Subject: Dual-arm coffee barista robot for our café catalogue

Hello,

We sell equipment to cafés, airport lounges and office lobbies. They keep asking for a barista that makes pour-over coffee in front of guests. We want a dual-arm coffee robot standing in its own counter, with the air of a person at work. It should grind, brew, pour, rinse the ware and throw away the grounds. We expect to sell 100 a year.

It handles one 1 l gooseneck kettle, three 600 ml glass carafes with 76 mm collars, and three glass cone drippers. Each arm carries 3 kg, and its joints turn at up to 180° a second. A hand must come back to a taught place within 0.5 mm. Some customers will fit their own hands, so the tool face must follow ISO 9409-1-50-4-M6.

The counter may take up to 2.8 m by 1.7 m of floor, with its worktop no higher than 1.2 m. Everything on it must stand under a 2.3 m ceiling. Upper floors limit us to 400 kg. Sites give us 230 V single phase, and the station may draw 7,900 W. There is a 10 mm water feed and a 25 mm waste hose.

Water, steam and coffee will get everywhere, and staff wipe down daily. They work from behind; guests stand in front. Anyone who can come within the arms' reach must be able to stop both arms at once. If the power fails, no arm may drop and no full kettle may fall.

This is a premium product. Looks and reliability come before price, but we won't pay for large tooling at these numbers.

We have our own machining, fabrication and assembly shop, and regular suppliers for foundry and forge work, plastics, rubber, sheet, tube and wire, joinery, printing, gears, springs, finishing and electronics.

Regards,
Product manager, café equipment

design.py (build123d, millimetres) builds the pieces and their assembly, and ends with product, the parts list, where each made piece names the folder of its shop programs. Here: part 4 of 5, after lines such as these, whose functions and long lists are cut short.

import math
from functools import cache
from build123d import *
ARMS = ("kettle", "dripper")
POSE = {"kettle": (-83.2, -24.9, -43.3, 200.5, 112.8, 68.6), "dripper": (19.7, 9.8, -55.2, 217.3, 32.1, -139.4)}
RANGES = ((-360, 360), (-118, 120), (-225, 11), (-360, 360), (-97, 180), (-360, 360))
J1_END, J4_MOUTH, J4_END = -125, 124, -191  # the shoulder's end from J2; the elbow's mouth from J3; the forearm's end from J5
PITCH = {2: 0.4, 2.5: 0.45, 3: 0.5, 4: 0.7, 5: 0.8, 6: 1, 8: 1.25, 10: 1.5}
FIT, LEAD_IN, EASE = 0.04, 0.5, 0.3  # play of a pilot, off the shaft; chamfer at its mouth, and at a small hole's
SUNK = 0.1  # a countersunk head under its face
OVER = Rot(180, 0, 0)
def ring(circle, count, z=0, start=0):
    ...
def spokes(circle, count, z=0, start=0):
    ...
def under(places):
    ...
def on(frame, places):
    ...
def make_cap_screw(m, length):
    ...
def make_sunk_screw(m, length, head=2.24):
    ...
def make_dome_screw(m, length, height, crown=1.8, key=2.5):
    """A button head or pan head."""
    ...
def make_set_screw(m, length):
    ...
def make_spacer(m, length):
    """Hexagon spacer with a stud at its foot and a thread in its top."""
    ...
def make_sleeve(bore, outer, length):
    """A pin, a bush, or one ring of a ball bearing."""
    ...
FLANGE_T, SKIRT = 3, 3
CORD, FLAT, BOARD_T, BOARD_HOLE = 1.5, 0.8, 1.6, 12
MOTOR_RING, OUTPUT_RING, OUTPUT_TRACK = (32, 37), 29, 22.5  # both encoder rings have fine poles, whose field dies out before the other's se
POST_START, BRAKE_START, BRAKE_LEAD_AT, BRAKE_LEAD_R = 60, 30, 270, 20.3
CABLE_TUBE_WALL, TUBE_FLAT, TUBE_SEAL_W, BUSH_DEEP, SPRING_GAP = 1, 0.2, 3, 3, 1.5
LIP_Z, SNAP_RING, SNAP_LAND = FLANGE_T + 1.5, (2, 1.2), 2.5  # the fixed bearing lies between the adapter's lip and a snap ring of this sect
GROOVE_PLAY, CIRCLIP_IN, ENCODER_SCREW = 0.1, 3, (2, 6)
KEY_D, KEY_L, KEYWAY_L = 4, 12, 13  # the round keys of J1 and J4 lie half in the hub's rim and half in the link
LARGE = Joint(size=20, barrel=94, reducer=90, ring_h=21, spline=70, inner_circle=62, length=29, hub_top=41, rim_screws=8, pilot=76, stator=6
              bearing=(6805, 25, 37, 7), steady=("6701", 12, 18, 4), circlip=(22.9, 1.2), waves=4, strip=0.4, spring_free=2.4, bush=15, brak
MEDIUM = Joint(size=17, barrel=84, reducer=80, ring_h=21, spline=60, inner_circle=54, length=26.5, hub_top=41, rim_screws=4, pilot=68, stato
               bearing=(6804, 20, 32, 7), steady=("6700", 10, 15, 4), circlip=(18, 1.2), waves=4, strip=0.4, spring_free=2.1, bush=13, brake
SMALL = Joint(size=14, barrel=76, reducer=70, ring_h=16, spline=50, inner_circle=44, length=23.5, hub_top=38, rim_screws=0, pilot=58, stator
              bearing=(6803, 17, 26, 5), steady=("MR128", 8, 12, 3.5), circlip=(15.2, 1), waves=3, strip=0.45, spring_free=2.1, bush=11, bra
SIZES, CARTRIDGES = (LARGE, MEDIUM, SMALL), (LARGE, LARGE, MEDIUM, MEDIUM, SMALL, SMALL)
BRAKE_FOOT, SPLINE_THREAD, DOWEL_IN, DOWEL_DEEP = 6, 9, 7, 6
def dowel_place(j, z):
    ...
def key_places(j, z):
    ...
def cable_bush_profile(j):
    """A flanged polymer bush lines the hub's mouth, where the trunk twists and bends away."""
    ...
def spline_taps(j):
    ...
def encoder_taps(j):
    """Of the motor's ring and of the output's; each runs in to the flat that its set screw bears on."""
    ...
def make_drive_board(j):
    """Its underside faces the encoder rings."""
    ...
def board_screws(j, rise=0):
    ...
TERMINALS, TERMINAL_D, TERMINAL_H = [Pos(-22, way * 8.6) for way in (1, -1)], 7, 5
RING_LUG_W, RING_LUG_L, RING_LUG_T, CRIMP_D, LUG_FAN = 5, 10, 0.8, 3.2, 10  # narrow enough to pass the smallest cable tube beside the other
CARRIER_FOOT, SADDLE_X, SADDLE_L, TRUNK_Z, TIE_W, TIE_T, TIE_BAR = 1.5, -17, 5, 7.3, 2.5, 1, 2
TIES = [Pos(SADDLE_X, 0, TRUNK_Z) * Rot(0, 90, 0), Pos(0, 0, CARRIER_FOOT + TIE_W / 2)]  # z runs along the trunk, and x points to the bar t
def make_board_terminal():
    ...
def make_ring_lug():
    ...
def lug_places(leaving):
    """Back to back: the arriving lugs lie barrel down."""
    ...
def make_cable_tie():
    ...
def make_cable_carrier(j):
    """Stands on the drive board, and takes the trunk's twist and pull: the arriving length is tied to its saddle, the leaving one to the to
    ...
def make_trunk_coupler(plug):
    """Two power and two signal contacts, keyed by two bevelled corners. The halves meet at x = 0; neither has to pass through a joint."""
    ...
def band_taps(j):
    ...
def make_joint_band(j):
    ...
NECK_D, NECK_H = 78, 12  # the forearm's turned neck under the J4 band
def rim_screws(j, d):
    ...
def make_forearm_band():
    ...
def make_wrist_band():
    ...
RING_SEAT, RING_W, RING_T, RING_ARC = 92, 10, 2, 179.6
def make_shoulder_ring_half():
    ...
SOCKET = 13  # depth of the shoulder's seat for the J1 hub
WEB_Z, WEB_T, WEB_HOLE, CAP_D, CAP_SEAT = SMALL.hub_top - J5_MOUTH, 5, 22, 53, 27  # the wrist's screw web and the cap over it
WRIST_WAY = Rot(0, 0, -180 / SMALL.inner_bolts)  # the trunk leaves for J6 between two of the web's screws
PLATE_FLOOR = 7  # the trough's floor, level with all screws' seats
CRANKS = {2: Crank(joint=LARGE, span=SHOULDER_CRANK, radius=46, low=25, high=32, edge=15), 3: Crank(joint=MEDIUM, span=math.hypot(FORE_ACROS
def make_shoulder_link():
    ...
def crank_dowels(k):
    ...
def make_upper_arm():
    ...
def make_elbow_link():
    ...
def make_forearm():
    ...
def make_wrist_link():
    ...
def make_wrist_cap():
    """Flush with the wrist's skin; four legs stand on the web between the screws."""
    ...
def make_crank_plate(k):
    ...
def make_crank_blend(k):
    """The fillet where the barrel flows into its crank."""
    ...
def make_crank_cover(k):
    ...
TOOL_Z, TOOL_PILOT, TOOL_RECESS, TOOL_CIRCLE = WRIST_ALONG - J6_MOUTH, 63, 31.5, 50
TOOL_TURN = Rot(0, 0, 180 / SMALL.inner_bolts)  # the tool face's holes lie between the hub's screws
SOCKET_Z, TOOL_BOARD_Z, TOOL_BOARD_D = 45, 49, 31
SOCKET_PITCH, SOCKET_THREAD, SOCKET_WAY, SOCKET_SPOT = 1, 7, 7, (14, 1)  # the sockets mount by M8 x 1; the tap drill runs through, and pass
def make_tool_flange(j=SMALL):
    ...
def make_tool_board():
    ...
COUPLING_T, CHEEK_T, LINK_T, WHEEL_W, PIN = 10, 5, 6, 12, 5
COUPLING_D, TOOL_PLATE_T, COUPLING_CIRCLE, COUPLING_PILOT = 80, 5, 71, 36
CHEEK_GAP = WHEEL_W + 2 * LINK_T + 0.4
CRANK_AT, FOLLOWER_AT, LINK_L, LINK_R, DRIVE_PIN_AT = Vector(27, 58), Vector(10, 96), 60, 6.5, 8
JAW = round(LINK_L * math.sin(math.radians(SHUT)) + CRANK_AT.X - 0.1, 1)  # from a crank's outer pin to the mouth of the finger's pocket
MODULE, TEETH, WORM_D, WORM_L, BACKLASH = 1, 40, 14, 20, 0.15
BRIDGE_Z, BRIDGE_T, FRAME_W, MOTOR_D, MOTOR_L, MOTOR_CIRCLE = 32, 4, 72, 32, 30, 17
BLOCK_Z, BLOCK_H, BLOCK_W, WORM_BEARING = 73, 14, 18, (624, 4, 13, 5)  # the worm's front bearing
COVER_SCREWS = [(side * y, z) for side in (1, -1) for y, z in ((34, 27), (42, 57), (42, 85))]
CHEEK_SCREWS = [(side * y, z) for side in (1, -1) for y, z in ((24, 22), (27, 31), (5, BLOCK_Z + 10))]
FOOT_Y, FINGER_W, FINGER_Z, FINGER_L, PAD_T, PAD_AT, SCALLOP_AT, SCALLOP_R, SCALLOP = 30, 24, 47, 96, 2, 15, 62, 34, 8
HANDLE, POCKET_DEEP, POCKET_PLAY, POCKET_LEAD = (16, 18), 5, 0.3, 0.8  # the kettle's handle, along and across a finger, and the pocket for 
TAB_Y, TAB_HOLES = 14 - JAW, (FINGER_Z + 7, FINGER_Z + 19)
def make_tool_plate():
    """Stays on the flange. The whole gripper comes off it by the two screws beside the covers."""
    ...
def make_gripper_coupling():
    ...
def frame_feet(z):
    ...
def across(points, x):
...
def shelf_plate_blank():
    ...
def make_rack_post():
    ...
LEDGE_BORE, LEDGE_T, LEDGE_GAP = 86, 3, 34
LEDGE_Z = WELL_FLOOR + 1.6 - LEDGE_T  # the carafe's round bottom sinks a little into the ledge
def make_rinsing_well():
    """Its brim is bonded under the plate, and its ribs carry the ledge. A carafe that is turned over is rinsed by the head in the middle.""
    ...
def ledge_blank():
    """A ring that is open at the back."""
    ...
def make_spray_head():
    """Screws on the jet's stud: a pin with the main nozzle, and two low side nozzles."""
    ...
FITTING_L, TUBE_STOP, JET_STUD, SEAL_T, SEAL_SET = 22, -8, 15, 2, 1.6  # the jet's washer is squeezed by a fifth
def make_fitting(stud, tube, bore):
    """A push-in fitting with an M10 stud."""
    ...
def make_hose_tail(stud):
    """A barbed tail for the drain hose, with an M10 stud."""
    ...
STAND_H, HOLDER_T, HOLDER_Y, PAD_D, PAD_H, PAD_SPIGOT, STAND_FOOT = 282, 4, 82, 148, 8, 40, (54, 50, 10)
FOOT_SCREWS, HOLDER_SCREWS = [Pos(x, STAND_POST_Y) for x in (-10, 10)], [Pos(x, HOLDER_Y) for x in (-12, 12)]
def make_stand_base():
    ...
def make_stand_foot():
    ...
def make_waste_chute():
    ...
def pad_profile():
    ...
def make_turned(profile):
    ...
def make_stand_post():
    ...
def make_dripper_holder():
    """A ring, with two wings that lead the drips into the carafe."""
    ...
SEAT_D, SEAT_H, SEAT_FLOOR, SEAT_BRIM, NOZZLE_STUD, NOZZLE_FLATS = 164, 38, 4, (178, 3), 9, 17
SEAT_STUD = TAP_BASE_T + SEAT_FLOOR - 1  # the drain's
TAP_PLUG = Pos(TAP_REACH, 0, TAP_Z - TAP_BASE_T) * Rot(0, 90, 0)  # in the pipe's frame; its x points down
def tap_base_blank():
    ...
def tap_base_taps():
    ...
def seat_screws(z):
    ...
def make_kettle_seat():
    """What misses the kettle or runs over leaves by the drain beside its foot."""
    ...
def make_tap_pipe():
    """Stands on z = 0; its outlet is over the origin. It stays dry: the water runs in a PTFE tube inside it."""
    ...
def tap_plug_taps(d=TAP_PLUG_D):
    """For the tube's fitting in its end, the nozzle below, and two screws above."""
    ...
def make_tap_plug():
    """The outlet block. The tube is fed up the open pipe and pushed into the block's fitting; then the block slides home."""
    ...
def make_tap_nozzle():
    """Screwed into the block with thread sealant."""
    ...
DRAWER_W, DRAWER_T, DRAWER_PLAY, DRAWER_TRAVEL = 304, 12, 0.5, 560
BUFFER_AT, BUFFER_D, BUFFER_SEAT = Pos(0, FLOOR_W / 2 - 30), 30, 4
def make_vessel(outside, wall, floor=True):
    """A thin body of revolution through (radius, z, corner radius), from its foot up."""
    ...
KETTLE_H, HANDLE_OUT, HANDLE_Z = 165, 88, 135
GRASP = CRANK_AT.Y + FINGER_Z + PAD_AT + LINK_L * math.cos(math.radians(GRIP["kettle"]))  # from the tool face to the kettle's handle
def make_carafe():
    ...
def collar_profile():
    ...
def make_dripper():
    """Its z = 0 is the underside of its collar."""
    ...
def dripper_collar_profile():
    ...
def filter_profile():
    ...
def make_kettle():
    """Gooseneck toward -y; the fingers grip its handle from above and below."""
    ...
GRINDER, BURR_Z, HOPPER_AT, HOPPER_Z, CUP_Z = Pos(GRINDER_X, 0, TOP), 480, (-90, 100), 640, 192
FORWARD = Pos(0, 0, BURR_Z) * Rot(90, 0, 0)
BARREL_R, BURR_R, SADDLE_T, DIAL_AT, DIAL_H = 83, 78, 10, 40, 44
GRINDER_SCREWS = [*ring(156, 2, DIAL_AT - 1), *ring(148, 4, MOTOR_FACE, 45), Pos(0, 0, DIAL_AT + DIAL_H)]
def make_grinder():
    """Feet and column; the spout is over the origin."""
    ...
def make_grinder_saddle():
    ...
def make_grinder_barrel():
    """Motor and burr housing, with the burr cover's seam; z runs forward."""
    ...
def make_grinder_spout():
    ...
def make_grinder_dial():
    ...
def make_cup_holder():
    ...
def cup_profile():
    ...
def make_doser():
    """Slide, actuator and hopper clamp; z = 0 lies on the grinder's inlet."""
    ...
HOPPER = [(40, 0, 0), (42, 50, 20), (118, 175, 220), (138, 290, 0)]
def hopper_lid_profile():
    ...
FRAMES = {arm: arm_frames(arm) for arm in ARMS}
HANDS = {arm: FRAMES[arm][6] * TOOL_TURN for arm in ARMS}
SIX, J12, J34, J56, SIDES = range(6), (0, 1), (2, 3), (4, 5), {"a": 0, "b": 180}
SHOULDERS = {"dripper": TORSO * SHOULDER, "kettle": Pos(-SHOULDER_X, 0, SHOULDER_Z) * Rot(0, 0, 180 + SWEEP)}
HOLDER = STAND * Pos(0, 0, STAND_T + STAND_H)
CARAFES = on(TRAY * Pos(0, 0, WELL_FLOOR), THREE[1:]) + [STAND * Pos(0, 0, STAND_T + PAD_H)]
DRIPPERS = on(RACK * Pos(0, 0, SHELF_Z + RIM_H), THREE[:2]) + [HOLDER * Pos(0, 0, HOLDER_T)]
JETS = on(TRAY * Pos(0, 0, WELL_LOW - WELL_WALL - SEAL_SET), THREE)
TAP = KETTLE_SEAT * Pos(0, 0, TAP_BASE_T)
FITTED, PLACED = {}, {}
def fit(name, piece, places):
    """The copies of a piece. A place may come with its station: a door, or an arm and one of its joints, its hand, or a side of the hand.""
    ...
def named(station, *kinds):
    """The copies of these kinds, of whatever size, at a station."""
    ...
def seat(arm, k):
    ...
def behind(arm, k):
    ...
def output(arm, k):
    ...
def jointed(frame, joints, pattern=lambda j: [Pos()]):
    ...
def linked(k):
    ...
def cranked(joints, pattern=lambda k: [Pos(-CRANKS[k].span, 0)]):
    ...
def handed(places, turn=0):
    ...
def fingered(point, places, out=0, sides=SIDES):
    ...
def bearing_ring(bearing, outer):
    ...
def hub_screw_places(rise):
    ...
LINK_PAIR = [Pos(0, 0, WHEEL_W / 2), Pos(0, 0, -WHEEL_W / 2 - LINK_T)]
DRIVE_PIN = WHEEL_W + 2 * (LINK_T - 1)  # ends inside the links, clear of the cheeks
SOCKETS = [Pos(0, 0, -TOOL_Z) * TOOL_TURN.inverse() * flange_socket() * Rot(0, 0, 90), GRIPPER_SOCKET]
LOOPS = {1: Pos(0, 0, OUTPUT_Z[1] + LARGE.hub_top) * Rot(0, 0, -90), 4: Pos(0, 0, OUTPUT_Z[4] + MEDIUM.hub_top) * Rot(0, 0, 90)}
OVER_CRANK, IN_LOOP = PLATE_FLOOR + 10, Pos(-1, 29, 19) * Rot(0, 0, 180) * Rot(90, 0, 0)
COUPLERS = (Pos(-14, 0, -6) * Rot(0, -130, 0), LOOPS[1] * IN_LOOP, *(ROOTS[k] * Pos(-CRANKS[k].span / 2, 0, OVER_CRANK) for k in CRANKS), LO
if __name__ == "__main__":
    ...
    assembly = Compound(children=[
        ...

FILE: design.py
        *fit("Tube bearing inner ring 17", bearing_ring(MEDIUM.steady, False), jointed(output, J34, lambda j: [Pos(0, 0, j.tail)])),  # Tube bearing inner ring 17
        *fit("Tube bearing inner ring 14", bearing_ring(SMALL.steady, False), jointed(output, J56, lambda j: [Pos(0, 0, j.tail)])),  # Tube bearing inner ring 14
        *fit("Cable bush 20", make_turned(cable_bush_profile(LARGE)), jointed(output, J12)),  # Cable bush 20
        *fit("Cable bush 17", make_turned(cable_bush_profile(MEDIUM)), jointed(output, J34)),  # Cable bush 17
        *fit("Cable bush 14", make_turned(cable_bush_profile(SMALL)), jointed(output, J56)),  # Cable bush 14
        *fit("Board post 20", make_spacer(2.5, LARGE.back - LARGE.board_z), jointed(seat, J12, lambda j: under(ring(j.post_circle, 3, j.back, POST_START)))),  # Board post 20
        *fit("Board post 17", make_spacer(2.5, MEDIUM.back - MEDIUM.board_z), jointed(seat, J34, lambda j: under(ring(j.post_circle, 3, j.back, POST_START)))),  # Board post 17
        *fit("Board post 14", make_spacer(2.5, SMALL.back - SMALL.board_z), jointed(seat, J56, lambda j: under(ring(j.post_circle, 3, j.back, POST_START)))),  # Board post 14
        *fit("Drive board 20", make_drive_board(LARGE), jointed(seat, J12, lambda j: [Pos(0, 0, j.board_z) * OVER])),  # Drive board 20
        *fit("Drive board 17", make_drive_board(MEDIUM), jointed(seat, J34, lambda j: [Pos(0, 0, j.board_z) * OVER])),  # Drive board 17
        *fit("Drive board 14", make_drive_board(SMALL), jointed(seat, J56, lambda j: [Pos(0, 0, j.board_z) * OVER])),  # Drive board 14
        *fit("Board screw", make_cap_screw(2.5, 6), jointed(seat, SIX, lambda j: board_screws(j)[::2])),  # Board screw
        *fit("Cable carrier 20", make_cable_carrier(LARGE), jointed(behind, J12)),  # Cable carrier 20
        *fit("Cable carrier 17", make_cable_carrier(MEDIUM), jointed(behind, J34)),  # Cable carrier 17
        *fit("Cable carrier 14", make_cable_carrier(SMALL), jointed(behind, J56)),  # Cable carrier 14
        *fit("Carrier screw", make_cap_screw(2.5, 8), jointed(seat, SIX, lambda j: board_screws(j, CARRIER_FOOT)[1:2])),  # Carrier screw
        *fit("Board terminal", make_board_terminal(), jointed(behind, SIX, lambda j: TERMINALS)),  # Board terminal
        *fit("Trunk lug", make_ring_lug(), jointed(behind, SIX, lambda j: lug_places(False)) + jointed(behind, SIX[:-1], lambda j: lug_places(True))),  # Trunk lug
        *fit("Terminal screw", make_dome_screw(3, 5, 1.65, 1.3, 2), [p for k in SIX for p in jointed(behind, [k], lambda j: on(Pos(0, 0, TERMINAL_H + RING_LUG_T * (1 + (k + 1 in SIX))), TERMINALS))]),  # Terminal screw
        *fit("Cable tie", make_cable_tie(), jointed(behind, SIX, lambda j: TIES)),  # Cable tie
        *fit("Trunk socket", make_trunk_coupler(False), jointed(lambda arm, k: FRAMES[arm][k] * COUPLERS[k], SIX)),  # Trunk socket
        *fit("Trunk plug", make_trunk_coupler(True), jointed(lambda arm, k: FRAMES[arm][k] * COUPLERS[k], SIX)),  # Trunk plug
        *fit("Reducer screw 30", make_cap_screw(3, 30), jointed(seat, J12 + J34, lambda j: ring(j.outer_circle, j.outer_bolts, j.ring_top))),  # Reducer screw 30
        *fit("Reducer screw 25", make_cap_screw(3, 25), jointed(seat, J56, lambda j: ring(j.outer_circle, j.outer_bolts, j.ring_top))),  # Reducer screw 25
        *fit("Hub screw 16", make_cap_screw(3, 16), jointed(output, (0,), hub_screw_places(0))),  # Hub screw 16
        *fit("Hub screw 20", make_cap_screw(3, 20), jointed(output, (1, 2), hub_screw_places(PLATE_FLOOR - SKIRT)) + jointed(output, (3,), hub_screw_places(0))),  # Hub screw 20
        *fit("Hub screw 25", make_cap_screw(3, 25), jointed(output, J56, hub_screw_places(WEB_T))),  # Hub screw 25
        *fit("Hub dowel", make_sleeve(0, 3, 10), jointed(output, (1, 2, 4, 5), lambda j: dowel_place(j, j.hub_top - DOWEL_DEEP))),  # Hub dowel
        *fit("Hub key", make_sleeve(0, KEY_D, KEY_L), jointed(output, (0, 3), lambda j: key_places(j, j.hub_top - KEY_L))),  # Hub key
        *fit("Rim screw 16", make_sunk_screw(4, 16), jointed(output, (0,), lambda j: rim_screws(j, RING_SEAT - 2 * SUNK))),  # Rim screw 16
        *fit("Rim screw 14", make_sunk_screw(4, 14), jointed(output, (3,), lambda j: rim_screws(j, NECK_D - 2 * SUNK))),  # Rim screw 14
        *fit("Shoulder ring half", make_shoulder_ring_half(), [((arm, 0), place) for arm in ARMS for place in on(FRAMES[arm][1], ring(0, 2, J1_END + SOCKET))]),  # Shoulder ring half
        *fit("Joint band 20", make_joint_band(LARGE), jointed(output, (1,))),  # Joint band 20
        *fit("Joint band 17", make_joint_band(MEDIUM), jointed(output, (2,))),  # Joint band 17
        *fit("Joint band 14", make_joint_band(SMALL), jointed(output, (5,))),  # Joint band 14
        *fit("Band screw", make_set_screw(4, 8), jointed(output, (1, 2, 5), lambda j: [place * Pos(0, 0, 8 + (j.hub - FIT - j.barrel) / 2) for place in band_taps(j)[0][0]])),  # Band screw
        *fit("Forearm band", make_forearm_band(), jointed(output, (3,))),  # Forearm band
        *fit("Wrist band", make_wrist_band(), jointed(seat, (4,))),  # Wrist band
        *fit("Shoulder link", make_shoulder_link(), linked(1)),  # Shoulder link
        *fit("Upper arm", make_upper_arm(), linked(2)),  # Upper arm
        *fit("Elbow link", make_elbow_link(), linked(3)),  # Elbow link
        *fit("Forearm", make_forearm(), linked(4)),  # Forearm
        *fit("Wrist link", make_wrist_link(), linked(5)),  # Wrist link
        *fit("Wrist cap", make_wrist_cap(), linked(5)),  # Wrist cap
        *fit("Crank plate 20", make_crank_plate(2), cranked([2])),  # Crank plate 20
        *fit("Crank plate 17", make_crank_plate(3), cranked([3])),  # Crank plate 17
        *fit("Crank cover 20", make_crank_cover(2), cranked([2])),  # Crank cover 20
        *fit("Crank cover 17", make_crank_cover(3), cranked([3])),  # Crank cover 17
        *fit("Crank blend 20", make_crank_blend(2), cranked([2], lambda k: [Pos()])),  # Crank blend 20
        *fit("Crank blend 17", make_crank_blend(3), cranked([3], lambda k: [Pos()])),  # Crank blend 17
        *fit("Crank screw", make_cap_screw(4, 16), cranked(CRANKS, lambda k: ring(CRANKS[k].circle, 6, PLATE_FLOOR, 30))),  # Crank screw
        *fit("Crank dowel", make_sleeve(0, 3, 12), cranked(CRANKS, lambda k: on(Pos(0, 0, -6), crank_dowels(k)))),  # Crank dowel
        *fit("Tool flange", make_tool_flange(), jointed(output, (5,))),  # Tool flange
        *fit("Tool board", make_tool_board(), jointed(output, (5,), lambda j: [Pos(0, 0, TOOL_BOARD_Z) * TOOL_TURN])),  # Tool board
        *fit("Tool dowel", make_sleeve(0, 6, 16), handed(ring(TOOL_CIRCLE, 1, -6.5, 90))),  # Tool dowel
        *fit("Tool plate", make_tool_plate(), handed([Pos()])),  # Tool plate
        *fit("Tool screw", make_sunk_screw(6, 14), handed(ring(TOOL_CIRCLE, 4, TOOL_PLATE_T - SUNK, 45))),  # Tool screw
        *fit("Socket", make_m8_socket(), handed(SOCKETS)),  # Socket
        *fit("Plug", make_m8_plug(), handed(SOCKETS)),  # Plug
        *fit("Gripper coupling", make_gripper_coupling(), handed([Pos()])),  # Gripper coupling
        *fit("Coupling screw", make_cap_screw(5, 12), handed(ring(COUPLING_CIRCLE, 2, COUPLING_T))),  # Coupling screw
        *fit("Gripper frame", make_gripper_frame(), handed([Pos()])),  # Gripper frame
        *fit("Frame screw", make_sunk_screw(3, 12), handed(under(frame_feet(TOOL_PLATE_T + SUNK)))),  # Frame screw
        *fit("Gripper motor", make_gripper_motor(), handed([Pos(0, 0, BRIDGE_Z)])),  # Gripper motor
        *fit("Gripper motor shaft", make_gripper_motor_shaft(), handed([Pos(0, 0, BRIDGE_Z)], TEETH)),  # Gripper motor shaft
        *fit("Motor screw", make_cap_screw(2.5, 8), handed(ring(MOTOR_CIRCLE, 2, BRIDGE_Z + BRIDGE_T))),  # Motor screw
        *fit("Worm", make_worm(), handed([Pos()], TEETH)),  # Worm
        *fit("Worm screw", make_set_screw(3, 4), handed(spokes(12, 1, WORM_SET_Z), TEETH)),  # Worm screw
        *fit("Worm bearing inner ring", bearing_ring(WORM_BEARING, False), handed([Pos(0, 0, BLOCK_Z)])),  # Worm bearing inner ring
        *fit("Worm bearing outer ring", bearing_ring(WORM_BEARING, True), handed([Pos(0, 0, BLOCK_Z)])),  # Worm bearing outer ring
        *fit("Worm block", make_worm_block(), handed([Pos()])),  # Worm block
        *fit("Gear case", make_gear_case(), handed(across([(0, 0)], 0))),  # Gear case
        *fit("Gripper cheek", make_gripper_cheek(), handed(across([(0, 0)], CHEEK_GAP / 2))),  # Gripper cheek
        *fit("Cheek screw", make_sunk_screw(3, 10), handed(across(CHEEK_SCREWS, CHEEK_GAP / 2 + CHEEK_T - SUNK))),  # Cheek screw
        *fit("Cheek bush", make_sleeve(PIN + 0.05, BUSH, CHEEK_T), handed(across([tuple(p.position)[:2] for p in pivots(0)], CHEEK_GAP / 2))),  # Cheek bush
        *fit("Gripper cover", make_gripper_cover(), handed(across([(0, 0)], CHEEK_GAP / 2 + CHEEK_T))),  # Gripper cover
        *fit("Cover screw", make_cap_screw(3, 6), handed(across(COVER_SCREWS, CHEEK_GAP / 2 + CHEEK_T + COVER_SEAT))),  # Cover screw
        *fit("Worm wheel", make_worm_wheel(), fingered(CRANK_AT, [Pos()], sides="a") + fingered(CRANK_AT, [Rot(0, 0, -180 - 180 / TEETH)], sides="b")),  # Worm wheel
        *fit("Drive link", make_finger_link(True), fingered(CRANK_AT, LINK_PAIR)),  # Drive link
        *fit("Guide link", make_finger_link(False), fingered(FOLLOWER_AT, LINK_PAIR)),  # Guide link
        *fit("Pivot pin", make_turned(pin_profile(*PIVOT_PIN)), [p for point in (CRANK_AT, FOLLOWER_AT) for p in fingered(point, [Pos()])]),  # Pivot pin
        *fit("Knuckle pin", make_turned(pin_profile(*KNUCKLE_PIN)), [p for point in (CRANK_AT, FOLLOWER_AT) for p in fingered(point, [Pos(LINK_L, 0)])]),  # Knuckle pin
        *fit("Drive pin", make_sleeve(0, 4, DRIVE_PIN), fingered(CRANK_AT, [Pos(DRIVE_PIN_AT, 0, -DRIVE_PIN / 2)])),  # Drive pin
        *fit("Knuckle", make_knuckle(), fingered(CRANK_AT, [Pos(0, 0, 0.1 - WHEEL_W / 2)], True)),  # Knuckle
        *fit("Knuckle bush", make_sleeve(PIN + 1.05, KNUCKLE_BUSH, 10), fingered(CRANK_AT, [Pos(0, 0, -5), Pos(KNEE.X, KNEE.Y, -5)], True)),  # Knuckle bush
        *fit("Finger", make_finger(), fingered(CRANK_AT, [Pos()], True)),  # Finger
        *fit("Finger screw", make_cap_screw(3, 12), fingered(CRANK_AT, [Pos(TAB_Y, z, FINGER_W / 2 - 3) for z in TAB_HOLES], True)),  # Finger screw
        *fit("Finger pad", make_finger_pad(), fingered(CRANK_AT, [Pos(POCKET_DEEP - JAW, FINGER_Z + PAD_AT) * Rot(0, 90, 0)], True)),  # Finger pad
        *fit("Tray rim", make_tray_rim(), [TRAY]),  # Tray rim
        *fit("Carafe plate", make_inlay(carafe_plate_blank()), [TRAY * Pos(0, 0, RIM_H - INLAY_T)]),  # Carafe plate
        *fit("Rinsing well", make_rinsing_well(), on(TRAY, THREE)),  # Rinsing well
        *fit("Well ledge", make_flat(ledge_blank(), LEDGE_T), on(TRAY * Pos(0, 0, LEDGE_Z), THREE)),  # Well ledge
        *fit("Rinsing jet", make_fitting(JET_STUD, 10, 2), JETS),  # Rinsing jet
        *fit("Jet seal", make_sleeve(10, 17, SEAL_T), on(Pos(0, 0, (SEAL_SET - SEAL_T) / 2), JETS)),  # Jet seal
        *fit("Spray head", make_spray_head(), on(TRAY * Pos(0, 0, WELL_LOW), THREE)),  # Spray head
        *fit("Drip pan", make_drip_pan(), [RACK]),  # Drip pan
        *fit("Drip plate", make_inlay(drip_plate_blank()), [RACK * Pos(0, 0, RIM_H - INLAY_T)]),  # Drip plate
        *fit("Rack post", make_rack_post(), [RACK * Pos(*RACK_POST_AT, PAN_T)]),  # Rack post
        *fit("Shelf rim", make_shelf_rim(), [RACK * Pos(0, 0, SHELF_Z)]),  # Shelf rim
        *fit("Shelf plate", make_inlay(shelf_plate_blank()), [RACK * Pos(0, 0, SHELF_Z + RIM_H - INLAY_T)]),  # Shelf plate
        *fit("Rack screw", make_sunk_screw(4, 12), on(RACK, under(rack_screws(SUNK)))),  # Rack screw
        *fit("Shelf screw", make_sunk_screw(4, 12), on(RACK, rack_screws(SHELF_Z + PAN_T - SUNK))),  # Shelf screw
        *fit("Drain fitting", make_hose_tail(PAN_T), [RACK * Pos(*RACK_DRAIN)]),  # Drain fitting
        *fit("Tap gland", make_fitting(TAP_BASE_T, 6, 6), [KETTLE_SEAT * Pos(TAP_X, 0)]),  # Tap gland
        *fit("Stand base", make_stand_base(), [STAND]),  # Stand base
        *fit("Waste chute", make_waste_chute(), [STAND * Pos(0, 0, STAND_T)]),  # Waste chute
        *fit("Carafe pad", make_turned(pad_profile()), [STAND * Pos(0, 0, STAND_T)]),  # Carafe pad
        *fit("Stand foot", make_stand_foot(), [STAND * Pos(0, 0, STAND_T)]),  # Stand foot

        *fit("Stand post", make_stand_post(), [STAND * Pos(0, 0, STAND_T)]),  # Stand post
        *fit("Stand screw", make_sunk_screw(5, 30), under(on(STAND * Pos(0, 0, SUNK), FOOT_SCREWS))),  # Stand screw
        *fit("Dripper holder", make_dripper_holder(), [HOLDER]),  # Dripper holder
        *fit("Holder screw", make_sunk_screw(4, 12), on(HOLDER * Pos(0, 0, HOLDER_T - SUNK), HOLDER_SCREWS)),  # Holder screw
        *fit("Tap base", make_flat(tap_base_blank(), TAP_BASE_T, *tap_base_taps()), [KETTLE_SEAT]),  # Tap base
        *fit("Tap pipe", make_tap_pipe(), [TAP]),  # Tap pipe
        *fit("Tap plug", make_tap_plug(), [TAP * TAP_PLUG]),  # Tap plug
        *fit("Tap fitting", make_fitting(5, 6, 4), under(on(TAP * TAP_PLUG, tap_plug_taps()[0][0]))),  # Tap fitting
        *fit("Tap screw", make_dome_screw(4, 6, 2.2), on(TAP * TAP_PLUG, tap_plug_taps(TAP_D)[2][0])),  # Tap screw
        *fit("Tap nozzle", make_tap_nozzle(), [KETTLE_SEAT * Pos(0, 0, TAP_Z - TAP_D / 2)]),  # Tap nozzle
        *fit("Kettle seat", make_kettle_seat(), [TAP]),  # Kettle seat
        *fit("Seat screw", make_sunk_screw(4, 8), on(KETTLE_SEAT, seat_screws(TAP_BASE_T + SEAT_FLOOR - SUNK))),  # Seat screw
        *fit("Seat drain", make_hose_tail(SEAT_STUD), [KETTLE_SEAT * SEAT_DRAIN]),  # Seat drain
        *fit("Kettle", make_kettle(), [HANDS["kettle"] * Location(Plane((HANDLE_OUT, -HANDLE_Z, GRASP), x_dir=(0, 0, -1), z_dir=(0, 1, 0)))]),  # Kettle
        *fit("Carafe", make_carafe(), CARAFES),  # Carafe
        *fit("Carafe collar", make_turned(collar_profile()), CARAFES),  # Carafe collar
        *fit("Carafe band", make_sleeve(70, 74, 14), on(Pos(0, 0, 128), CARAFES)),  # Carafe band
        *fit("Dripper", make_dripper(), DRIPPERS),  # Dripper
        *fit("Dripper collar", make_turned(dripper_collar_profile()), DRIPPERS),  # Dripper collar
        *fit("Paper filter", make_turned(filter_profile()), DRIPPERS[2:]),  # Paper filter
        *fit("Grinder", make_grinder(), [GRINDER]),  # Grinder
        *fit("Grinder saddle", make_grinder_saddle(), [GRINDER]),  # Grinder saddle
        *fit("Grinder barrel", make_grinder_barrel(), [GRINDER * FORWARD]),  # Grinder barrel
        *fit("Grinder inlet", make_sleeve(60, 76, 42), [GRINDER * Pos(0, 0, BURR_Z + 60)]),  # Grinder inlet
        *fit("Grinder spout", make_grinder_spout(), [GRINDER]),  # Grinder spout
        *fit("Grinder dial", make_grinder_dial(), [GRINDER * FORWARD * Pos(0, 0, DIAL_AT)]),  # Grinder dial
        *fit("Grinder screw", make_cap_screw(8, 12), on(GRINDER * FORWARD, GRINDER_SCREWS)),  # Grinder screw
        *fit("Cup holder", make_cup_holder(), [GRINDER]),  # Cup holder
        *fit("Grounds cup", make_turned(cup_profile()), [GRINDER * Pos(0, 0, CUP_Z)]),  # Grounds cup
        *fit("Doser", make_doser(), [GRINDER * Pos(0, 0, BURR_Z + 102)]),  # Doser
        *fit("Hopper", make_vessel(HOPPER, 3, False), [GRINDER * Pos(*HOPPER_AT, HOPPER_Z)]),  # Hopper
        *fit("Hopper lid", make_turned(hopper_lid_profile()), [GRINDER * Pos(*HOPPER_AT, HOPPER_Z + HOPPER[-1][1])]),  # Hopper lid
    ])

    # ------------------------------------------------------------ pieces
    def sized(kind):
        return [name for name in FITTED if name.rstrip(" 0123456789") == kind]

    def made(material, finish, *kinds):
        return {name: {"folder": name.lower().replace(" ", "_"), "material": material, "finish": finish} for kind in kinds for name in sized(kind)}

    def bought(what, material, finish, grams, **more):
        return {"bought": what, "material": material, "finish": finish, "grams": grams, **more}

    def point(place):
        return [round(v, 3) for v in place.position]

    def heading(place, way=(0, 0, 1)):
        return [round(v, 6) for v in ((place * Pos(*way)).position - place.position).normalized()]

    def threads(places, m, depth, male=False, pitch=None):
        return [{"male": male, "d": m, "pitch": pitch or PITCH[m], "from": point(p), "to": point(p * Pos(0, 0, -depth))} for p in places]

    pieces = {
        **made("aluminium A356", "white paint", "Shoulder link", "Upper arm", "Elbow link", "Forearm", "Wrist link"),
        **made("aluminium A356", "aluminium", "Stand post"),
        **made("aluminium 6061-T6", "aluminium", "Shoulder block", "Arm base", "Motor housing", "Adapter plate", "Output hub", "Joint band", "Forearm band", "Wrist band", "Tool flange",
               "Gripper frame", "Worm block", "Tray rim", "Drip pan", "Rack post", "Shelf rim", "Stand base", "Stand foot"),
        **made("aluminium 6061-T6", "black paint", "Tool plate", "Gripper coupling", "Drive link", "Guide link", "Knuckle"),
        **made("aluminium 6061-T6", "white paint", "Crank plate", "Gripper cheek"),
        **made("aluminium 5052-H32", "aluminium", "Camera bracket", "Shoulder ring half"),
        **made("aluminium 5052-H32", "white paint", "Carafe plate", "Drip plate", "Shelf plate"),
        **made("mild steel S235", "black paint", "Long rail", "Cross rail", "Bearer", "Frame post", "Base disc", "Column", "Gusset", "Head plate"),
        **made("alloy steel 42CrMo4", "steel", "Rotor shaft", "Worm"),
        **made("stainless steel 304", "stainless steel", "Tap base", "Tap pipe", "Tap plug", "Tap nozzle", "Dripper holder", "Cable tube"),
        **made("stainless steel 303", "stainless steel", "Pivot pin", "Knuckle pin"),
        **made("phosphor bronze", "bronze", "Worm wheel"),
        **made("plywood", "white paint", "Left worktop", "Right worktop", "Left rear worktop", "Right rear worktop", "Long panel", "End panel", "Rear panel", "Door", "Cabinet floor"),
        **made("phenolic laminate", "white plastic", "Laminate", "Rear laminate"),
        **made("HDPE", "white plastic", "Bin drawer"),
        **made("beech", "beech", "Drawer guide"),
        **made("ABS", "white paint", "Lower shell", "Chest shell", "Back shell"),
        **made("PA12", "white paint", "Top cap", "Camera bezel", "Crank cover", "Crank blend", "Wrist cap", "Finger", "Left shoulder cone", "Right shoulder cone"),
        **made("PA12", "black plastic", "Left shoulder seam", "Right shoulder seam", "Light band", "Skirt lug", "Shell lip", "Cable carrier", "Gear case"),
        **made("ABS", "black plastic", "Waste chute"),
        **made("acrylic", "#14161c plastic", "Camera window"),
        **made("ABS", "white plastic", "Gripper cover", "Rinsing well"),
        **made("acetal (POM)", "white plastic", "Carafe pad", "Kettle seat", "Well ledge"),
        **made("rubber NBR", "light grey rubber", "Finger pad"),
        **made("FR4", "green", "Drive board", "Tool board"),
        # Screws in the arms, the grippers and the torso's frame go in with medium-strength thread locker; all ball bearings are sealed.
        **{name: {"bought": size} for name, size in {
            "Lock nut": "ISO4032 M10", "Floor screw": "TAPPING 4.2x16", "Hinge screw": "WOOD 4x12", "Door magnet": "MAGNET 15x3",
            "Panel screw": "TAPPING 4.8x22", "Worktop screw": "TAPPING 4.8x22", "Base bolt": "ISO4762 M8x12", "Block bolt": "ISO4762 M8x20",
            "Unit screw": "ISO4762 M4x8", "Bracket screw": "ISO4762 M4x10", "Camera screw": "ISO4762 M3x6", "Skirt screw": "TAPPING 4.8x22", "Neck screw": "ISO4762 M4x12", "Arm base screw": "ISO4762 M5x20",
            "Brake screw": "ISO4762 M2.5x10", "Board screw": "ISO4762 M2.5x6", "Reducer screw 30": "ISO4762 M3x30", "Reducer screw 25": "ISO4762 M3x25", "Hub screw 16": "ISO4762 M3x16", "Hub screw 20": "ISO4762 M3x20",
            "Hub screw 25": "ISO4762 M3x25", "Hub dowel": "ISO2338 3x10", "Rim screw 16": "ISO10642 M4x16", "Rim screw 14": "ISO10642 M4x14", "Band screw": "ISO4026 M4x8", "Crank screw": "ISO4762 M4x16",
            "Crank dowel": "ISO2338 3x12", "Tool dowel": "ISO2338 6x16", "Tool screw": "ISO10642 M6x14", "Frame screw": "ISO10642 M3x12", "Motor screw": "ISO4762 M2.5x8", "Worm screw": "ISO4026 M3x4",
            "Worm bearing inner ring": "BEARING 624", "Worm bearing outer ring": "BEARING 624", "Cheek screw": "ISO10642 M3x10", "Cover screw": "ISO4762 M3x6", "Hub key": f"ISO2338 {KEY_D}x{KEY_L}",
            "Carrier screw": "ISO4762 M2.5x8", "Cone screw": "ISO4762 M4x12", "Drive pin": f"ISO2338 4x{DRIVE_PIN}", "Finger screw": "ISO4762 M3x12", "Guide screw": "TAPPING 4.2x32", "Terminal screw": "ISO7380 M3x5",
            **dict.fromkeys(("Motor ring screw", "Output ring screw"), "ISO4026 M{}x{}".format(*ENCODER_SCREW))}.items()},
        **{name: {"bought": size, "material": "stainless steel 304", "finish": "stainless steel"} for name, size in {
            "Coupling screw": "ISO4762 M5x12", "Rack screw": "ISO10642 M4x12", "Shelf screw": "ISO10642 M4x12", "Holder screw": "ISO10642 M4x12", "Seat screw": "ISO10642 M4x8", "Stand screw": "ISO10642 M5x30",
            "Earth screw": "ISO4762 M5x6"}.items()},
        **{name: bought(f"weld nut DIN 929 M{m}", "mild steel S235", "black paint", grams, threads=threads([OVER], m, WELD_NUTS[m][1])) for name, m, grams in (("Foot nut", 10, 10), ("Earth nut", 5, 1.3))},
        **{name: bought("butt hinge 60 x 60", "stainless steel", "stainless steel", grams) for name, grams in (("Hinge", 42), ("Hinge leaf", 30))},
        "Earth lug": bought("ring terminal M5 for the earth wire", "copper", "nickel", 2),
        "Board terminal": bought("solder-on screw terminal M3, 50 A", "brass", "nickel", 1.3, threads=threads([Pos(0, 0, TERMINAL_H)], 3, TERMINAL_H)),
        "Trunk lug": bought("narrow ring terminal M3 for 1.5 mm2, 19 A", "copper", "nickel", 0.4),
        "Cable tie": bought(f"cable tie {TIE_W}", "PA6", "black plastic", 0.1, flexible=True),
        **{name: bought("keyed in-line connector pair, 24 V 20 A, with 2 signal contacts", "PA6", "black plastic", 2) for name in ("Trunk socket", "Trunk plug")},
        "Tap screw": {"bought": "ISO7380 M4x6", "material": "stainless steel 304", "finish": "blackened steel"},
        "Seam dowel": bought(f"fluted wooden dowel {SEAM_DOWEL[0]} x {SEAM_DOWEL[1]}", "beech", "beech", 3),
        "Spill seal": bought(f"closed-cell EPDM sponge cord {SPILL_CORD}, bonded into a ring", "foam", "black rubber", 95),
        "Grommet": bought(f"cable grommet {DUCT_D} x {DISC_T}", "rubber EPDM", "black rubber", 10),
        "Worktop grommet": bought(f"cable grommet {DUCT_D} x {WORKTOP_T}", "rubber EPDM", "white rubber", 19),
        "Jet seal": bought("sealing washer 10 x 17 x 2", "rubber EPDM", "black rubber", 0.4),
        "Status lamp": {"bought": "LED 5", "finish": "#2040ff plastic"},
        "Levelling foot": bought("levelling foot 70, M10", "steel", "zinc steel", 180, threads=threads([Pos(0, 0, FOOT_H + FOOT_STUD)], 10, FOOT_STUD, True)),
        "Boiler": bought("under-counter boiler 230 V 5600 W, 6 bar, with thermostat, thermal fuse, flow meter, and 24 V solenoid valves for the hot tap and three cold rinsers", "stainless steel", "stainless steel", 12000,
                         threads=threads([RELIEF_PORT], RELIEF_THREAD[0], RELIEF_THREAD[1] + 3, pitch=RELIEF_PITCH)),
        "Relief valve": bought("expansion and safety valve G1/2, 3 bar, 120 C, with a tail for 12 mm hose", "brass", "brass", 160, threads=threads([Pos()], *RELIEF_THREAD, True, RELIEF_PITCH)),
        "Tundish": bought("push-on tundish with air break and non-return valve, for 12 mm hose, 100 C", "PP", "white plastic", 15),
        "Drawer buffer": bought(f"screw-on buffer {BUFFER_D} x {DRAWER_T}", "PA6", "black plastic", 8),
        "Water filter": bought("water filter with head, 10 mm feed", "PP", "white plastic", 2000),
        "Inlet valve": bought("normally closed inlet valve 24 V 6 W with check valve and 2 bar regulator", "PP", "white plastic", 450),
        "Drain trap": bought("vented drain trap for hot water, 6 inlets for 12 mm hose, 25 mm outlet", "PP", "light grey plastic", 400),
        "Leak sensor": bought("self-adhesive water leak sensor 24 V", "ABS", "white plastic", 30),
        "Waste bin": bought("bin 30 l", "PP", "dark grey plastic", 1350),
        "Power supply": bought("enclosed power supply 100-240 V to 24 V 21 A 500 W", "aluminium", "aluminium", 1300),
        "Arm controller": bought("motion controller 24 V with 16 A electronic output fuse, soft start, brake chopper, RS-485 and Ethernet", "aluminium", "black paint", 1200),
        "Host computer": bought("fanless computer 24 V 60 W, 2 LAN, HDMI, 4 USB", "aluminium", "dark grey paint", 1500),
        "Safety relay": bought("two-channel safety relay 24 V with feedback loop", "PA6", "#e8c010 plastic", 350),
        "Contactor": bought("contactor 24 V 32 A DC with mirror contact", "PA6", "light grey plastic", 300),
        "Fuse block": bought("fuse block 24 V with fuses of 4 A, 2 A and 2 A", "PA6", "light grey plastic", 80),
        "IO module": bought("USB input and output module 24 V: 8 protected outputs of 0.5 A, 8 inputs, pulse counter", "PA6", "light grey plastic", 180),
        "Fuse box": bought("fuse box 230 V 40 A with main switch, 30 mA residual current breaker, three circuit breakers, a modular contactor (9 A AC-3, coil 24 V DC 4 W), earth bar and cable glands", "PC", "light grey plastic", 1500),
        "Camera": bought("colour and depth camera 90 x 25 x 25, USB 5 V", "aluminium", "black plastic", 72, threads=threads(CAMERA_SCREWS, 3, 4)),
        "Stop button": bought("emergency stop 22 mm, 2 break contacts, 24 V", "PA6", "#d01818 plastic", 25, threads=threads([Pos()], 22, 14, True, 1.5)),
        "Stop contacts": bought("emergency stop 22 mm, 2 break contacts, 24 V", "PA6", "black plastic", 30, threads=threads([Pos()], 22, 12, False, 1.5)),
        "Neck spacer": bought("hexagon spacer M4 x 70", "steel", "zinc steel", 28, threads=threads([Pos()], 4, 6.4, True) + threads([Pos(0, 0, NECK - NECK_T - ARM_Z - YOKE_H / 2)], 4, 9.6)),
        "Apron": bought("bib apron with an opening for the camera", "fabric", "black fabric", 220),
        "Apron rivet": bought("bib apron with an opening for the camera", "brass", "brass", 1),
        "Socket": bought("M8 panel socket, 4 poles, 24 V 4 A, with a lead and a JST SH plug", "brass", "nickel", 5, threads=threads([Pos()], 8, 5, True, SOCKET_PITCH) + threads([Pos(0, 0, 9)], 8, 6, True, SOCKET_PITCH)),
        "Plug": bought("M8 angled plug, 4 poles, 24 V 4 A", "PA6", "black plastic", 7, threads=threads([Pos(0, 0, 3) * OVER], 8, 6, False, 1)),
        "Gripper motor": bought("brushless gear motor 32 mm, 24 V 12 W, 0.2 N m at 400 rpm, with driver and encoder", "steel", "black paint", 95, threads=threads(ring(MOTOR_CIRCLE, 2), 2.5, 5)),
        "Gripper motor shaft": bought("brushless gear motor 32 mm, 24 V 12 W, 0.2 N m at 400 rpm, with driver and encoder", "steel", "steel", 3),
        "Cheek bush": bought("plain bearing bush 5 x 7 x 5", "acetal (POM)", "dark grey plastic", 0.2),
        "Knuckle bush": bought("plain bearing bush 6 x 8 x 10", "acetal (POM)", "dark grey plastic", 0.3),
        "Rinsing jet": bought("bulkhead jet M10 with push-in fitting for 10 mm tube", "stainless steel", "stainless steel", 35, threads=threads([Pos(0, 0, JET_STUD)], 10, JET_STUD, True)),
        "Drain fitting": bought("hose tail M10 x 5 for 12 mm hose, with thread sealant", "stainless steel", "stainless steel", 28, threads=threads([Pos(0, 0, PAN_T)], 10, PAN_T, True)),
        "Spray head": bought("glass rinser's spray head M10", "stainless steel", "stainless steel", 45, threads=threads([OVER], 10, 11)),
        "Seat drain": bought("hose tail M10 x 9 for 12 mm hose, with thread sealant", "stainless steel", "stainless steel", 32, threads=threads([Pos(0, 0, SEAT_STUD)], 10, SEAT_STUD, True)),
        "Tap fitting": bought("push-in fitting M10 for 6 mm tube, 120 C, with thread sealant", "stainless steel", "stainless steel", 22, threads=threads([Pos(0, 0, 5)], 10, 5, True)),
        "Tap gland": bought("bored-through tube gland M10 for 6 mm tube", "stainless steel", "stainless steel", 22, threads=threads([Pos(0, 0, TAP_BASE_T)], 10, TAP_BASE_T, True)),
        "Kettle": bought("gooseneck kettle 1 l", "stainless steel", "chrome", 520, prop=True),
        "Carafe": bought("carafe 600 ml with wooden collar", "glass", "clear", 250, prop=True),
        "Carafe collar": bought("carafe 600 ml with wooden collar", "beech", "beech", 30, prop=True),
        "Carafe band": bought("carafe 600 ml with wooden collar", "silicone", "#e8501a plastic", 8, prop=True),
        "Dripper": bought("ribbed cone dripper with collar", "glass", "clear", 190, prop=True),
        "Dripper collar": bought("ribbed cone dripper with collar", "PP", "white plastic", 60, prop=True),
        "Paper filter": bought("paper cone filter", "card", "#d9b072 paint", 2, prop=True),
        **{name: bought("coffee grinder 230 V 1300 W with doser, hopper and cup holder", *rest) for name, *rest in (
            ("Grinder", "aluminium", "#f0ebdf paint", 6000), ("Grinder saddle", "PP", "black plastic", 100), ("Grinder barrel", "aluminium", "#f0ebdf paint", 15500), ("Grinder inlet", "aluminium", "aluminium", 190),
            ("Grinder spout", "stainless steel", "stainless steel", 180), ("Grinder screw", "stainless steel", "stainless steel", 10),
            ("Grinder dial", "aluminium", "black paint", 400), ("Cup holder", "aluminium", "black paint", 400), ("Doser", "aluminium", "dark grey paint", 1500),
            ("Hopper", "PC", "clear", 700), ("Hopper lid", "PP", "black plastic", 300))},
        "Grounds cup": bought("dosing cup 400 ml", "stainless steel", "stainless steel", 200, prop=True),
    }
    for j, (reducer, motor, brake), watts, holds in zip(SIZES, ((810, 380, 160), (570, 240, 120), (410, 170, 90)), (200, 130, 60), (1.3, 0.6, 0.3)):
        gear, frameless, stopper = f"strain wave reducer, hat type, size {j.size}, 100:1, with crossed roller bearing", f"frameless brushless motor {j.stator} x {j.stack}, 24 V {watts} W", f"spring-applied brake {j.brake}, 24 V 5 W, {holds} N m"
        pieces |= {
            f"Flexspline {j.size}": bought(gear, "steel", "steel", 0.45 * reducer), f"Wave generator {j.size}": bought(gear, "steel", "steel", 0.15 * reducer),
            f"Circular spline {j.size}": bought(gear, "steel", "steel", 0.4 * reducer, threads=threads(*spline_taps(j)[0])),
            f"Stator {j.size}": bought(frameless, "steel", "copper", 0.8 * motor), f"Rotor {j.size}": bought(frameless, "steel", "blackened steel", 0.2 * motor),
            f"Brake {j.size}": bought(stopper, "steel", "zinc steel", 0.9 * brake), f"Brake disc {j.size}": bought(stopper, "steel", "blackened steel", 0.1 * brake),
            f"Motor encoder ring {j.size}": bought(f"magnetic encoder ring {MOTOR_RING[1]}, 16 pole pairs, on a hub of bore {j.stub}", "steel", "blackened steel", 30, threads=threads(*encoder_taps(j)[0])),
            f"Output encoder ring {j.size}": bought(f"absolute magnetic encoder ring {OUTPUT_RING}, nonius tracks of 32 and 31 pole pairs, on a hub of bore {j.tube}", "aluminium", "blackened steel", 8, threads=threads(*encoder_taps(j)[1])),
            f"Snap ring {j.size}": bought(f"snap ring (retaining clip) for a {j.bearing_d} mm bore, {SNAP_RING[0]} x {SNAP_RING[1]}", "spring steel", "blackened steel", round(j.bearing_d / 19, 1), flexible=True),
            f"Circlip {j.size}": bought(f"circlip DIN 471 {j.stub} x {j.circlip[1]}", "spring steel", "blackened steel", round(j.stub / 14, 1), flexible=True),
            f"Wave spring {j.size}": bought(f"wave washer for a {j.bearing_d} mm bearing, {j.waves} waves of {j.strip} strip, {j.spring_free} high, about 60 N at {SPRING_GAP}", "spring steel", "blackened steel",
                                            round(j.bearing_d * j.strip / 24, 2), flexible=True),
            f"Tube seal {j.size}": bought(f"rotary lip seal {j.tube} x {j.steady_d} x {TUBE_SEAL_W}", "rubber NBR", "black rubber", 0.5),
            **{f"Tube bearing {part} ring {j.size}": bought("thin ball bearing {}, {} x {} x {}".format(*j.steady), "steel", "steel", round(share * j.tube, 1)) for part, share in (("inner", 0.08), ("outer", 0.14))},
            f"Cable bush {j.size}": bought(f"flanged polymer bush {j.tube_bore} x {j.bush_seat} x {BUSH_DEEP + 1}", "acetal (POM)", "dark grey plastic", 0.2),
            f"Board post {j.size}": bought(f"hexagon spacer M2.5 x {j.back - j.board_z:g}", "brass", "brass", 3, threads=threads([Pos()], 2.5, 4, True) + threads([Pos(0, 0, j.back - j.board_z)], 2.5, 6)),
            f"Bearing inner ring {j.size}": {"bought": f"BEARING {j.bearing[0]}"}, f"Bearing outer ring {j.size}": {"bought": f"BEARING {j.bearing[0]}"}, f"O-ring {j.size}": {"bought": f"ORING {j.adapter - 4}x{CORD}"}}
    pieces["Tap nozzle"]["threads"] = threads([Pos(0, 0, NOZZLE_STUD)], 10, NOZZLE_STUD, True)
    pieces["Tap plug"]["threads"] = [thread for taps in tap_plug_taps() for thread in threads(*taps)]

    # ------------------------------------------------------------ the counter, the torso and their order
    bodies, joins, joints, loops, couples, drives, cables = {"frame": []}, [], [], [], [], [], []
    DOWN, FRONT, BACK, X, LESS_X, WORLD = (0, 0, -1), (0, -1, 0), (0, 1, 0), (1, 0, 0), (-1, 0, 0), Pos()

    def fixed(*kinds):
        return named(None, *kinds)

    def join(how, firsts, seconds):
        """Each of the firsts to its second, or all to one."""
        joins.extend([first, seconds[n % len(seconds)], how] for n, first in enumerate(firsts))

    def put(copies, travel, frame=WORLD, way=(0, 0, 1), **more):
        return [{"put": copies, "from": heading(frame, way), "travel": travel, **more}] * bool(copies)

    def driven(copies, travel, way=(0, 0, 1)):
        """Screws and the like, each along its own axis; those that are parallel go in one step."""
        steps = {}
        for copy in copies:
            steps.setdefault(tuple(round(v, 4) + 0 for v in heading(PLACED[copy], way)), []).append(copy)
        return [step for together in steps.values() for step in put(together, travel, PLACED[together[0]], way)]

    def singly(copies, travel):
        return [step for copy in copies for step in driven([copy], travel)]

    def group(name, first, steps, *way_in, **more):
        return [{"group": name, "steps": [{"put": first}, *steps]}, *put(["@" + name], *way_in, **more)]

    rails, low, high = fixed("Long rail"), fixed("Cross rail")[:len(LOW_CROSS)], fixed("Cross rail", "Bearer")[len(LOW_CROSS):]
    for n, rail in enumerate(rails):
        join("weld", (low, high)[n // 2] + fixed("Frame post")[n % 2 * len(POSTS[0]):][:len(POSTS[n % 2])], [rail])
    # On the worktop, glue is a bed of silicone that also keeps spills out; in it, waterproof wood glue; on the cabinet, panel adhesive.
    quarters, dowels = ("Left worktop", "Left rear worktop", "Right worktop", "Right rear worktop"), fixed("Seam dowel")
    for how, firsts, second in (
            ("weld", ("Column", "Gusset"), "Base disc"), ("weld", ("Gusset", "Head plate"), "Column"), ("weld", ("Tap base",), "Tap pipe"), ("weld", ("Earth nut",), "Bearer"),
            ("rests", ("Waste bin",), "Bin drawer"), ("press", ("Tundish",), "Drain trap"), ("glue", ("Leak sensor",), "Cabinet floor"),
            ("glue", ("Camera window", "Chest shell"), "Camera bezel"), ("glue", ("Skirt lug", "Spill seal"), "Lower shell"),
            ("glue", ("Left shoulder cone",), "Left shoulder seam"), ("glue", ("Right shoulder cone",), "Right shoulder seam"), ("glue", ("Status lamp",), "Light band"), ("snap", ("Top cap",), "Back shell"), ("snap", ("Top cap",), "Chest shell"),
            ("rests", ("Apron",), "Chest shell"), ("rests", ("Apron",), "Back shell"), ("glue", ("Tray rim", "Tap base", "Stand base", "Drip pan", *quarters), "Laminate"), ("glue", quarters[1::2], "Rear laminate"),
            ("glue", ("Tray rim", "Rinsing well"), "Carafe plate"), ("rests", ("Drip plate",), "Drip pan"), ("glue", ("Shelf rim",), "Shelf plate"), ("glue", ("Waste chute",), "Stand base"), ("rests", ("Carafe pad",), "Stand base"),
            ("glue", ("Rack post",), "Drip pan"), ("glue", ("Right worktop", "Left rear worktop"), "Left worktop"), ("glue", ("Right worktop", "Left rear worktop"), "Right rear worktop"),
            ("rests", ("Grinder",), "Laminate"), ("rests", ("Grinder",), "Rear laminate"), ("rests", ("Grounds cup",), "Cup holder")):
        join(how, fixed(*firsts), fixed(second))
    join("glue", dowels, fixed(*["Left worktop"] * 5, *["Left rear worktop"] * 5, *["Right worktop"] * 4))
    join("glue", fixed("Shell lip"), fixed("Chest shell", "Back shell"))
    join("rests", fixed("Well ledge"), fixed("Rinsing well"))
    join("glue", low[:4], fixed("Cabinet floor"))
    join("glue", [rails[0], low[0], low[-1], rails[2], high[0], high[3]], fixed("Long panel", "End panel"))
    join("weld", fixed("Foot nut"), [rail for rail in rails[:2] for _ in RAIL_FEET])
    join("rests", fixed("Carafe", "Dripper collar", "Paper filter"), fixed("Well ledge")[1:] + fixed("Carafe pad", "Shelf plate", "Shelf plate", "Dripper holder") + ["Dripper-3"])

    def earthed(n):
        return driven([f"Earth lug-{n}"], 10) + driven([f"Earth screw-{n}"], 15)

    def hang_door(n):
        def of(*kinds):
            return named(f"door {n}", *kinds)

        name, screws, pin = f"door {n}", of("Hinge screw"), PLACED[of("Hinge")[0]] * HINGE_PIN
        bodies[name] = of("Door", "Door magnet", "Hinge leaf") + screws[4:]
        hinge(name, "frame", name, pin, range=[0, 180], holds_by=[of("Door magnet")[n - 1], rails[3]])
        join("glue", of("Door magnet"), of("Door"))
        return [*driven(of("Rear panel"), 30), *driven(of("Panel screw"), 30),
                *group(name, of("Door"), driven(of("Door magnet"), 10, DOWN) + driven(of("Hinge", "Hinge leaf"), 15) + driven(screws[4:], 15), 30, way=BACK), *driven(screws[:4], 15)]

    order = [
        {"put": rails[:2]}, *put(low, 60), *put(fixed("Frame post"), 60), *put(rails[2:], 60), *put(high, 120), *driven(fixed("Foot nut", "Earth nut"), 15),
        *(step for foot, nut in zip(fixed("Levelling foot"), fixed("Lock nut")) for step in group(foot.lower(), [foot], put([nut], 55), 45, way=DOWN)),
        *put(fixed("Cabinet floor"), FLOOR_L + 20, way=LESS_X), *put(fixed("Boiler", "Water filter", "Inlet valve", "Drain trap", "Leak sensor", "Bin drawer"), 40), *put(fixed("Drawer guide", "Drawer buffer"), 30),
        *singly(fixed("Floor screw", "Guide screw"), 40), *put(fixed("Relief valve", "Tundish", "Waste bin"), 30),
        *group("stand", fixed("Base disc"), [*put(fixed("Column"), 30), *put(fixed("Gusset"), 480), *put(fixed("Head plate"), 30), *put(fixed("Grommet"), 15), *earthed(1), *driven(fixed(*UNITS), 30), *driven(fixed("Unit screw"), 20),
                                             *put(fixed("Shoulder block"), 30), *({"put": [bolt], "path": [[0, 0, -30], [3 * PLACED[bolt].position.X, 0, 0]]} for bolt in fixed("Block bolt"))], 260),
        *driven(fixed("Base bolt"), 115), *earthed(2),
        *group("eye", fixed("Camera bracket"), [*driven(fixed("Camera"), 20), *driven(fixed("Camera screw"), 12)], 30, way=FRONT), *driven(fixed("Bracket screw"), 20), *driven(fixed("Neck spacer"), 20),
        *group("worktop", fixed("Left worktop"), [
            *put(dowels[6:10], 30, way=BACK), *put(fixed("Left rear worktop"), 30, way=BACK), *put(dowels[:6], 30, way=X),
            *group("right half", fixed("Right worktop"), put(dowels[10:], 30, way=BACK) + put(fixed("Right rear worktop"), 30, way=BACK), 30, way=X), *put(fixed("Laminate"), 10), *put(fixed("Rear laminate"), 10)], 700),
        *singly(fixed("Worktop screw"), 70), *put(fixed("Worktop grommet"), 35),
        *group("skirt", fixed("Lower shell"), [*put(fixed("Skirt lug"), 30, way=DOWN), *driven(fixed("Stop button"), 30), *driven(fixed("Stop contacts"), 20, DOWN)], 700), *singly(fixed("Skirt screw"), 260),
        {"put": fixed("Spill seal"), "in_place": "wound"},
        *(step for arm in ARMS for step in driven(named(arm, "Arm base"), 20) + driven(named(arm, "Arm base screw"), 120)),
        {"group": "chest", "steps": [{"put": fixed("Chest shell")}, *put(["Shell lip-1"], 220, way=BACK), *put(fixed("Camera bezel"), 220, way=BACK), *driven(fixed("Camera window"), 40)]},
        {"group": "back", "steps": [{"put": fixed("Back shell")}, *put(["Shell lip-2"], 260, way=FRONT)]},
        *({"put": [shell], "path": [[0, 0, LIP + 0.3], [0, out, 0]]} for shell, out in (("@back", 300), ("@chest", -300))), *driven(fixed("Neck screw"), 20),
        *(step for side, arm in zip(("Left", "Right"), ARMS) for step in group(f"{arm} cone", fixed(f"{side} shoulder cone"), driven(fixed(f"{side} shoulder seam"), 160, LESS_X), 160, SHOULDERS[arm], X)),
        *driven(fixed("Cone screw"), 45),
        *group("light", fixed("Light band"), driven(fixed("Status lamp"), 15, DOWN), 30), *put(fixed("Top cap"), 50)]

    # ------------------------------------------------------------ the arms
    RATIO, SPEED, PAYLOAD = 101, 180, 3  # the flexspline is held, so the rigid ring turns once in 101
    TORQUES = ((50, 100), (50, 100), (32, 64), (32, 64), (10, 32), (10, 20))
    HELD = ("Motor housing", "Stator", "Bearing outer ring", "Wave spring", "Adapter plate", "Snap ring", "O-ring", "Flexspline", "Brake", "Brake screw", "Board post", "Drive board", "Board screw", "Cable carrier", "Carrier screw",
            "Board terminal", "Trunk lug", "Terminal screw", "Cable tie", "Trunk socket", "Trunk plug", "Reducer screw", "Wrist band")
    FAST = ("Rotor shaft", "Rotor", "Bearing inner ring", "Tube seal", "Tube bearing outer ring", "Wave generator", "Circlip", "Brake disc", "Motor encoder ring", "Motor ring screw")
    LINKS = ("Shoulder link", "Upper arm", "Elbow link", "Forearm", "Wrist link", "Tool flange")
    SLOW = (*LINKS, "Circular spline", "Output hub", "Cable tube", "Tube bearing inner ring", "Cable bush", "Output encoder ring", "Hub screw", "Hub dowel", "Hub key", "Rim screw", "Shoulder ring half", "Joint band",
            "Output ring screw", "Band screw", "Forearm band", "Wrist cap", "Crank plate", "Crank blend", "Crank cover", "Crank screw", "Crank dowel", "Tool board")
    PALM = ("Tool dowel", "Tool plate", "Tool screw", "Socket", "Plug", "Gripper coupling", "Coupling screw", "Gripper frame", "Frame screw", "Gripper motor", "Motor screw", "Worm bearing outer ring", "Worm block",
            "Gear case", "Gripper cheek", "Cheek screw", "Cheek bush", "Gripper cover", "Cover screw")

    def link(arm, k):
        return f"{arm} {LINKS[k - 1].lower()}" if k else "frame"

    def hinge(name, parent, moves, place, **more):
        joints.append({"name": name, "type": "hinge", "on": parent, "moves": moves, "at": point(place), "axis": heading(place), **more})

    def cartridge(arm, k):
        """Built on the bench; only stator, magnets and the tube in its hub are bonded, and the rest comes apart again by screws and clips.
        The leaving length of the trunk, finished and tested, is threaded in from the hub, bus plug and lugs first, one behind the other. Both lengths are then screwed to the board, plugged and tied.
        As the cartridge goes into its link, the plug of the arriving length is drawn through to the link's root."""
        def of(*kinds):
            return named((arm, k), *kinds)

        name, at, (rear, front) = f"{arm} J{k + 1}", seat(arm, k), map(list, zip(of("Bearing inner ring"), of("Bearing outer ring")))
        rotor = [*put(of("Rotor"), 55, at, DOWN), *put(rear, 35, at, DOWN), *group(f"{name} fixed bearing", of("Adapter plate"), put(front, 15, at, DOWN) + put(of("Snap ring"), 8, at, DOWN), 40, at),
                 *put(of("Tube bearing inner ring", "Tube bearing outer ring"), 8, at, DOWN), *put(of("Tube seal"), 8, at)]
        return group(f"{name} cartridge", of("Motor housing"), [
            *put(of("Stator"), 40, at), *put(of("Wave spring"), 45, at), *group(f"{name} rotor", of("Rotor shaft"), rotor, 70, at), *put(of("O-ring"), 35, at),
            *put(of("Flexspline", "Wave generator", "Circular spline"), 35, at), *put(of("Circlip"), 8, at),
            *put(of("Brake", "Brake disc"), 25, at, DOWN), *driven(of("Brake screw"), 25), *put(of("Motor encoder ring"), 10, at, DOWN), *driven(of("Motor ring screw"), 15),
            *group(f"{name} hub", of("Output hub"), put(of("Cable tube"), 20, at, DOWN) + driven(of("Hub dowel", "Hub key", "Cable bush"), 14), 105, at), *driven(of("Hub screw") * (k + 1 in LOOPS), 25),
            *put(of("Output encoder ring"), 10, at, DOWN), *driven(of("Output ring screw"), 18), *driven(of("Board post"), 30),
            *group(f"{name} board", of("Drive board"), driven(of("Board terminal"), 10), 10, at, DOWN), *driven(of("Cable carrier"), 15), *driven(of("Board screw", "Carrier screw"), 20),
            *put(of("Trunk lug")[:2], 10, at, DOWN), *put(of("Trunk lug")[2:], 10, at, DOWN), *driven(of("Terminal screw"), 15), {"put": of("Cable tie"), "in_place": "tied"}], 85, at) + driven(of("Reducer screw"), 60)

    def coupled(arm, k):
        """The trunk's connector ahead of cartridge k."""
        pair = named((arm, k), "Trunk socket", "Trunk plug")
        if k in LOOPS:
            root = FRAMES[arm][k] * LOOPS[k]
            return [{"put": pair, "path": [[length * v for v in heading(root, way)] for length, way in ((IN_LOOP.position.Y, FRONT), (50, DOWN))]}]
        if k == J56[1]:
            return [{"put": pair, "path": [[length * v for v in heading(FRAMES[arm][k] * WRIST_WAY, way)] for length, way in ((20, (-1, 0, 0.2)), (30, (0, 0, 1)))]}]
        return put(pair, 30, seat(arm, k - 1)) if k else put(pair, 140, FRAMES[arm][0])

    def fit_joint(arm, k):
        def of(*kinds):
            return named((arm, k), *kinds)

        name, rotor, at = f"{arm} J{k + 1}", f"{arm} rotor {k + 1}", seat(arm, k)
        bodies[link(arm, k)] += of(*HELD)
        bodies[link(arm, k + 1)], bodies[rotor] = of(*SLOW), of(*FAST)
        hinge(name, link(arm, k), link(arm, k + 1), FRAMES[arm][k + 1], range=[round(end - POSE[arm][k], 1) for end in RANGES[k]])
        hinge(rotor, link(arm, k), rotor, at)
        couples.append({"follows": rotor, "drive": name, "ratio": RATIO, "between": of("Wave generator", "Circular spline"), "unit": True})
        drives.append({"joint": name, "by": of("Stator", "Rotor"), "rated": TORQUES[k][0], "peak": TORQUES[k][1], "speed": SPEED, "brake": True})
        join("press", of("Bearing inner ring", "Tube bearing outer ring", "Tube seal"), of("Rotor shaft"))
        join("press", of("Hub dowel", "Cable bush"), of("Output hub"))
        join("press", of("Crank dowel"), of(*LINKS))
        join("solder", of("Board terminal"), of("Drive board"))
        join("tie", of("Cable tie"), of("Cable carrier"))
        join("glue", of("Stator", "Wrist band"), of("Motor housing", "Flexspline"))
        join("glue", of("Hub key", "Cable tube"), of("Output hub"))
        join("glue", of("Crank blend"), of("Crank plate"))
        join("glue", of("Rotor"), of("Rotor shaft"))
        join("snap", of("Snap ring", "Circlip"), of("Adapter plate", "Rotor shaft"))
        join("glue", of("Shoulder ring half", "Forearm band", "Wrist cap", "Tool board"), of(*LINKS))  # spots of silicone, which peel off for service
        join("snap", of("Crank cover"), of("Crank plate"))
        socketed = k + 1 in LOOPS  # the link goes over the hub and its screws
        fitted_out = cartridge(arm, k + 1) + coupled(arm, k + 1) * socketed if k + 1 in SIX else driven(named((arm, "hand"), "Socket")[:1], 20)
        order.extend([*put(of("Joint band", "Forearm band", "Wrist band"), 45, at), *driven(of("Band screw"), 12)])
        if k + 1 in CRANKS:
            order.extend(group(f"{name} crank", of("Crank plate"), put(of("Crank blend"), 10, at, DOWN), 10, at))
        order.extend([*group(link(arm, k + 1), of(*LINKS), fitted_out + driven(of("Crank dowel"), 10), *((20, at, DOWN) if k + 1 in CRANKS else (30, at))),
                      *driven(of("Rim screw" if socketed else "Hub screw", "Crank screw"), 40), *coupled(arm, k + 1) * (not socketed), *driven(of("Shoulder ring half"), 50, BACK),
                      *put(of("Crank cover", "Wrist cap", "Tool board"), 25, at)])
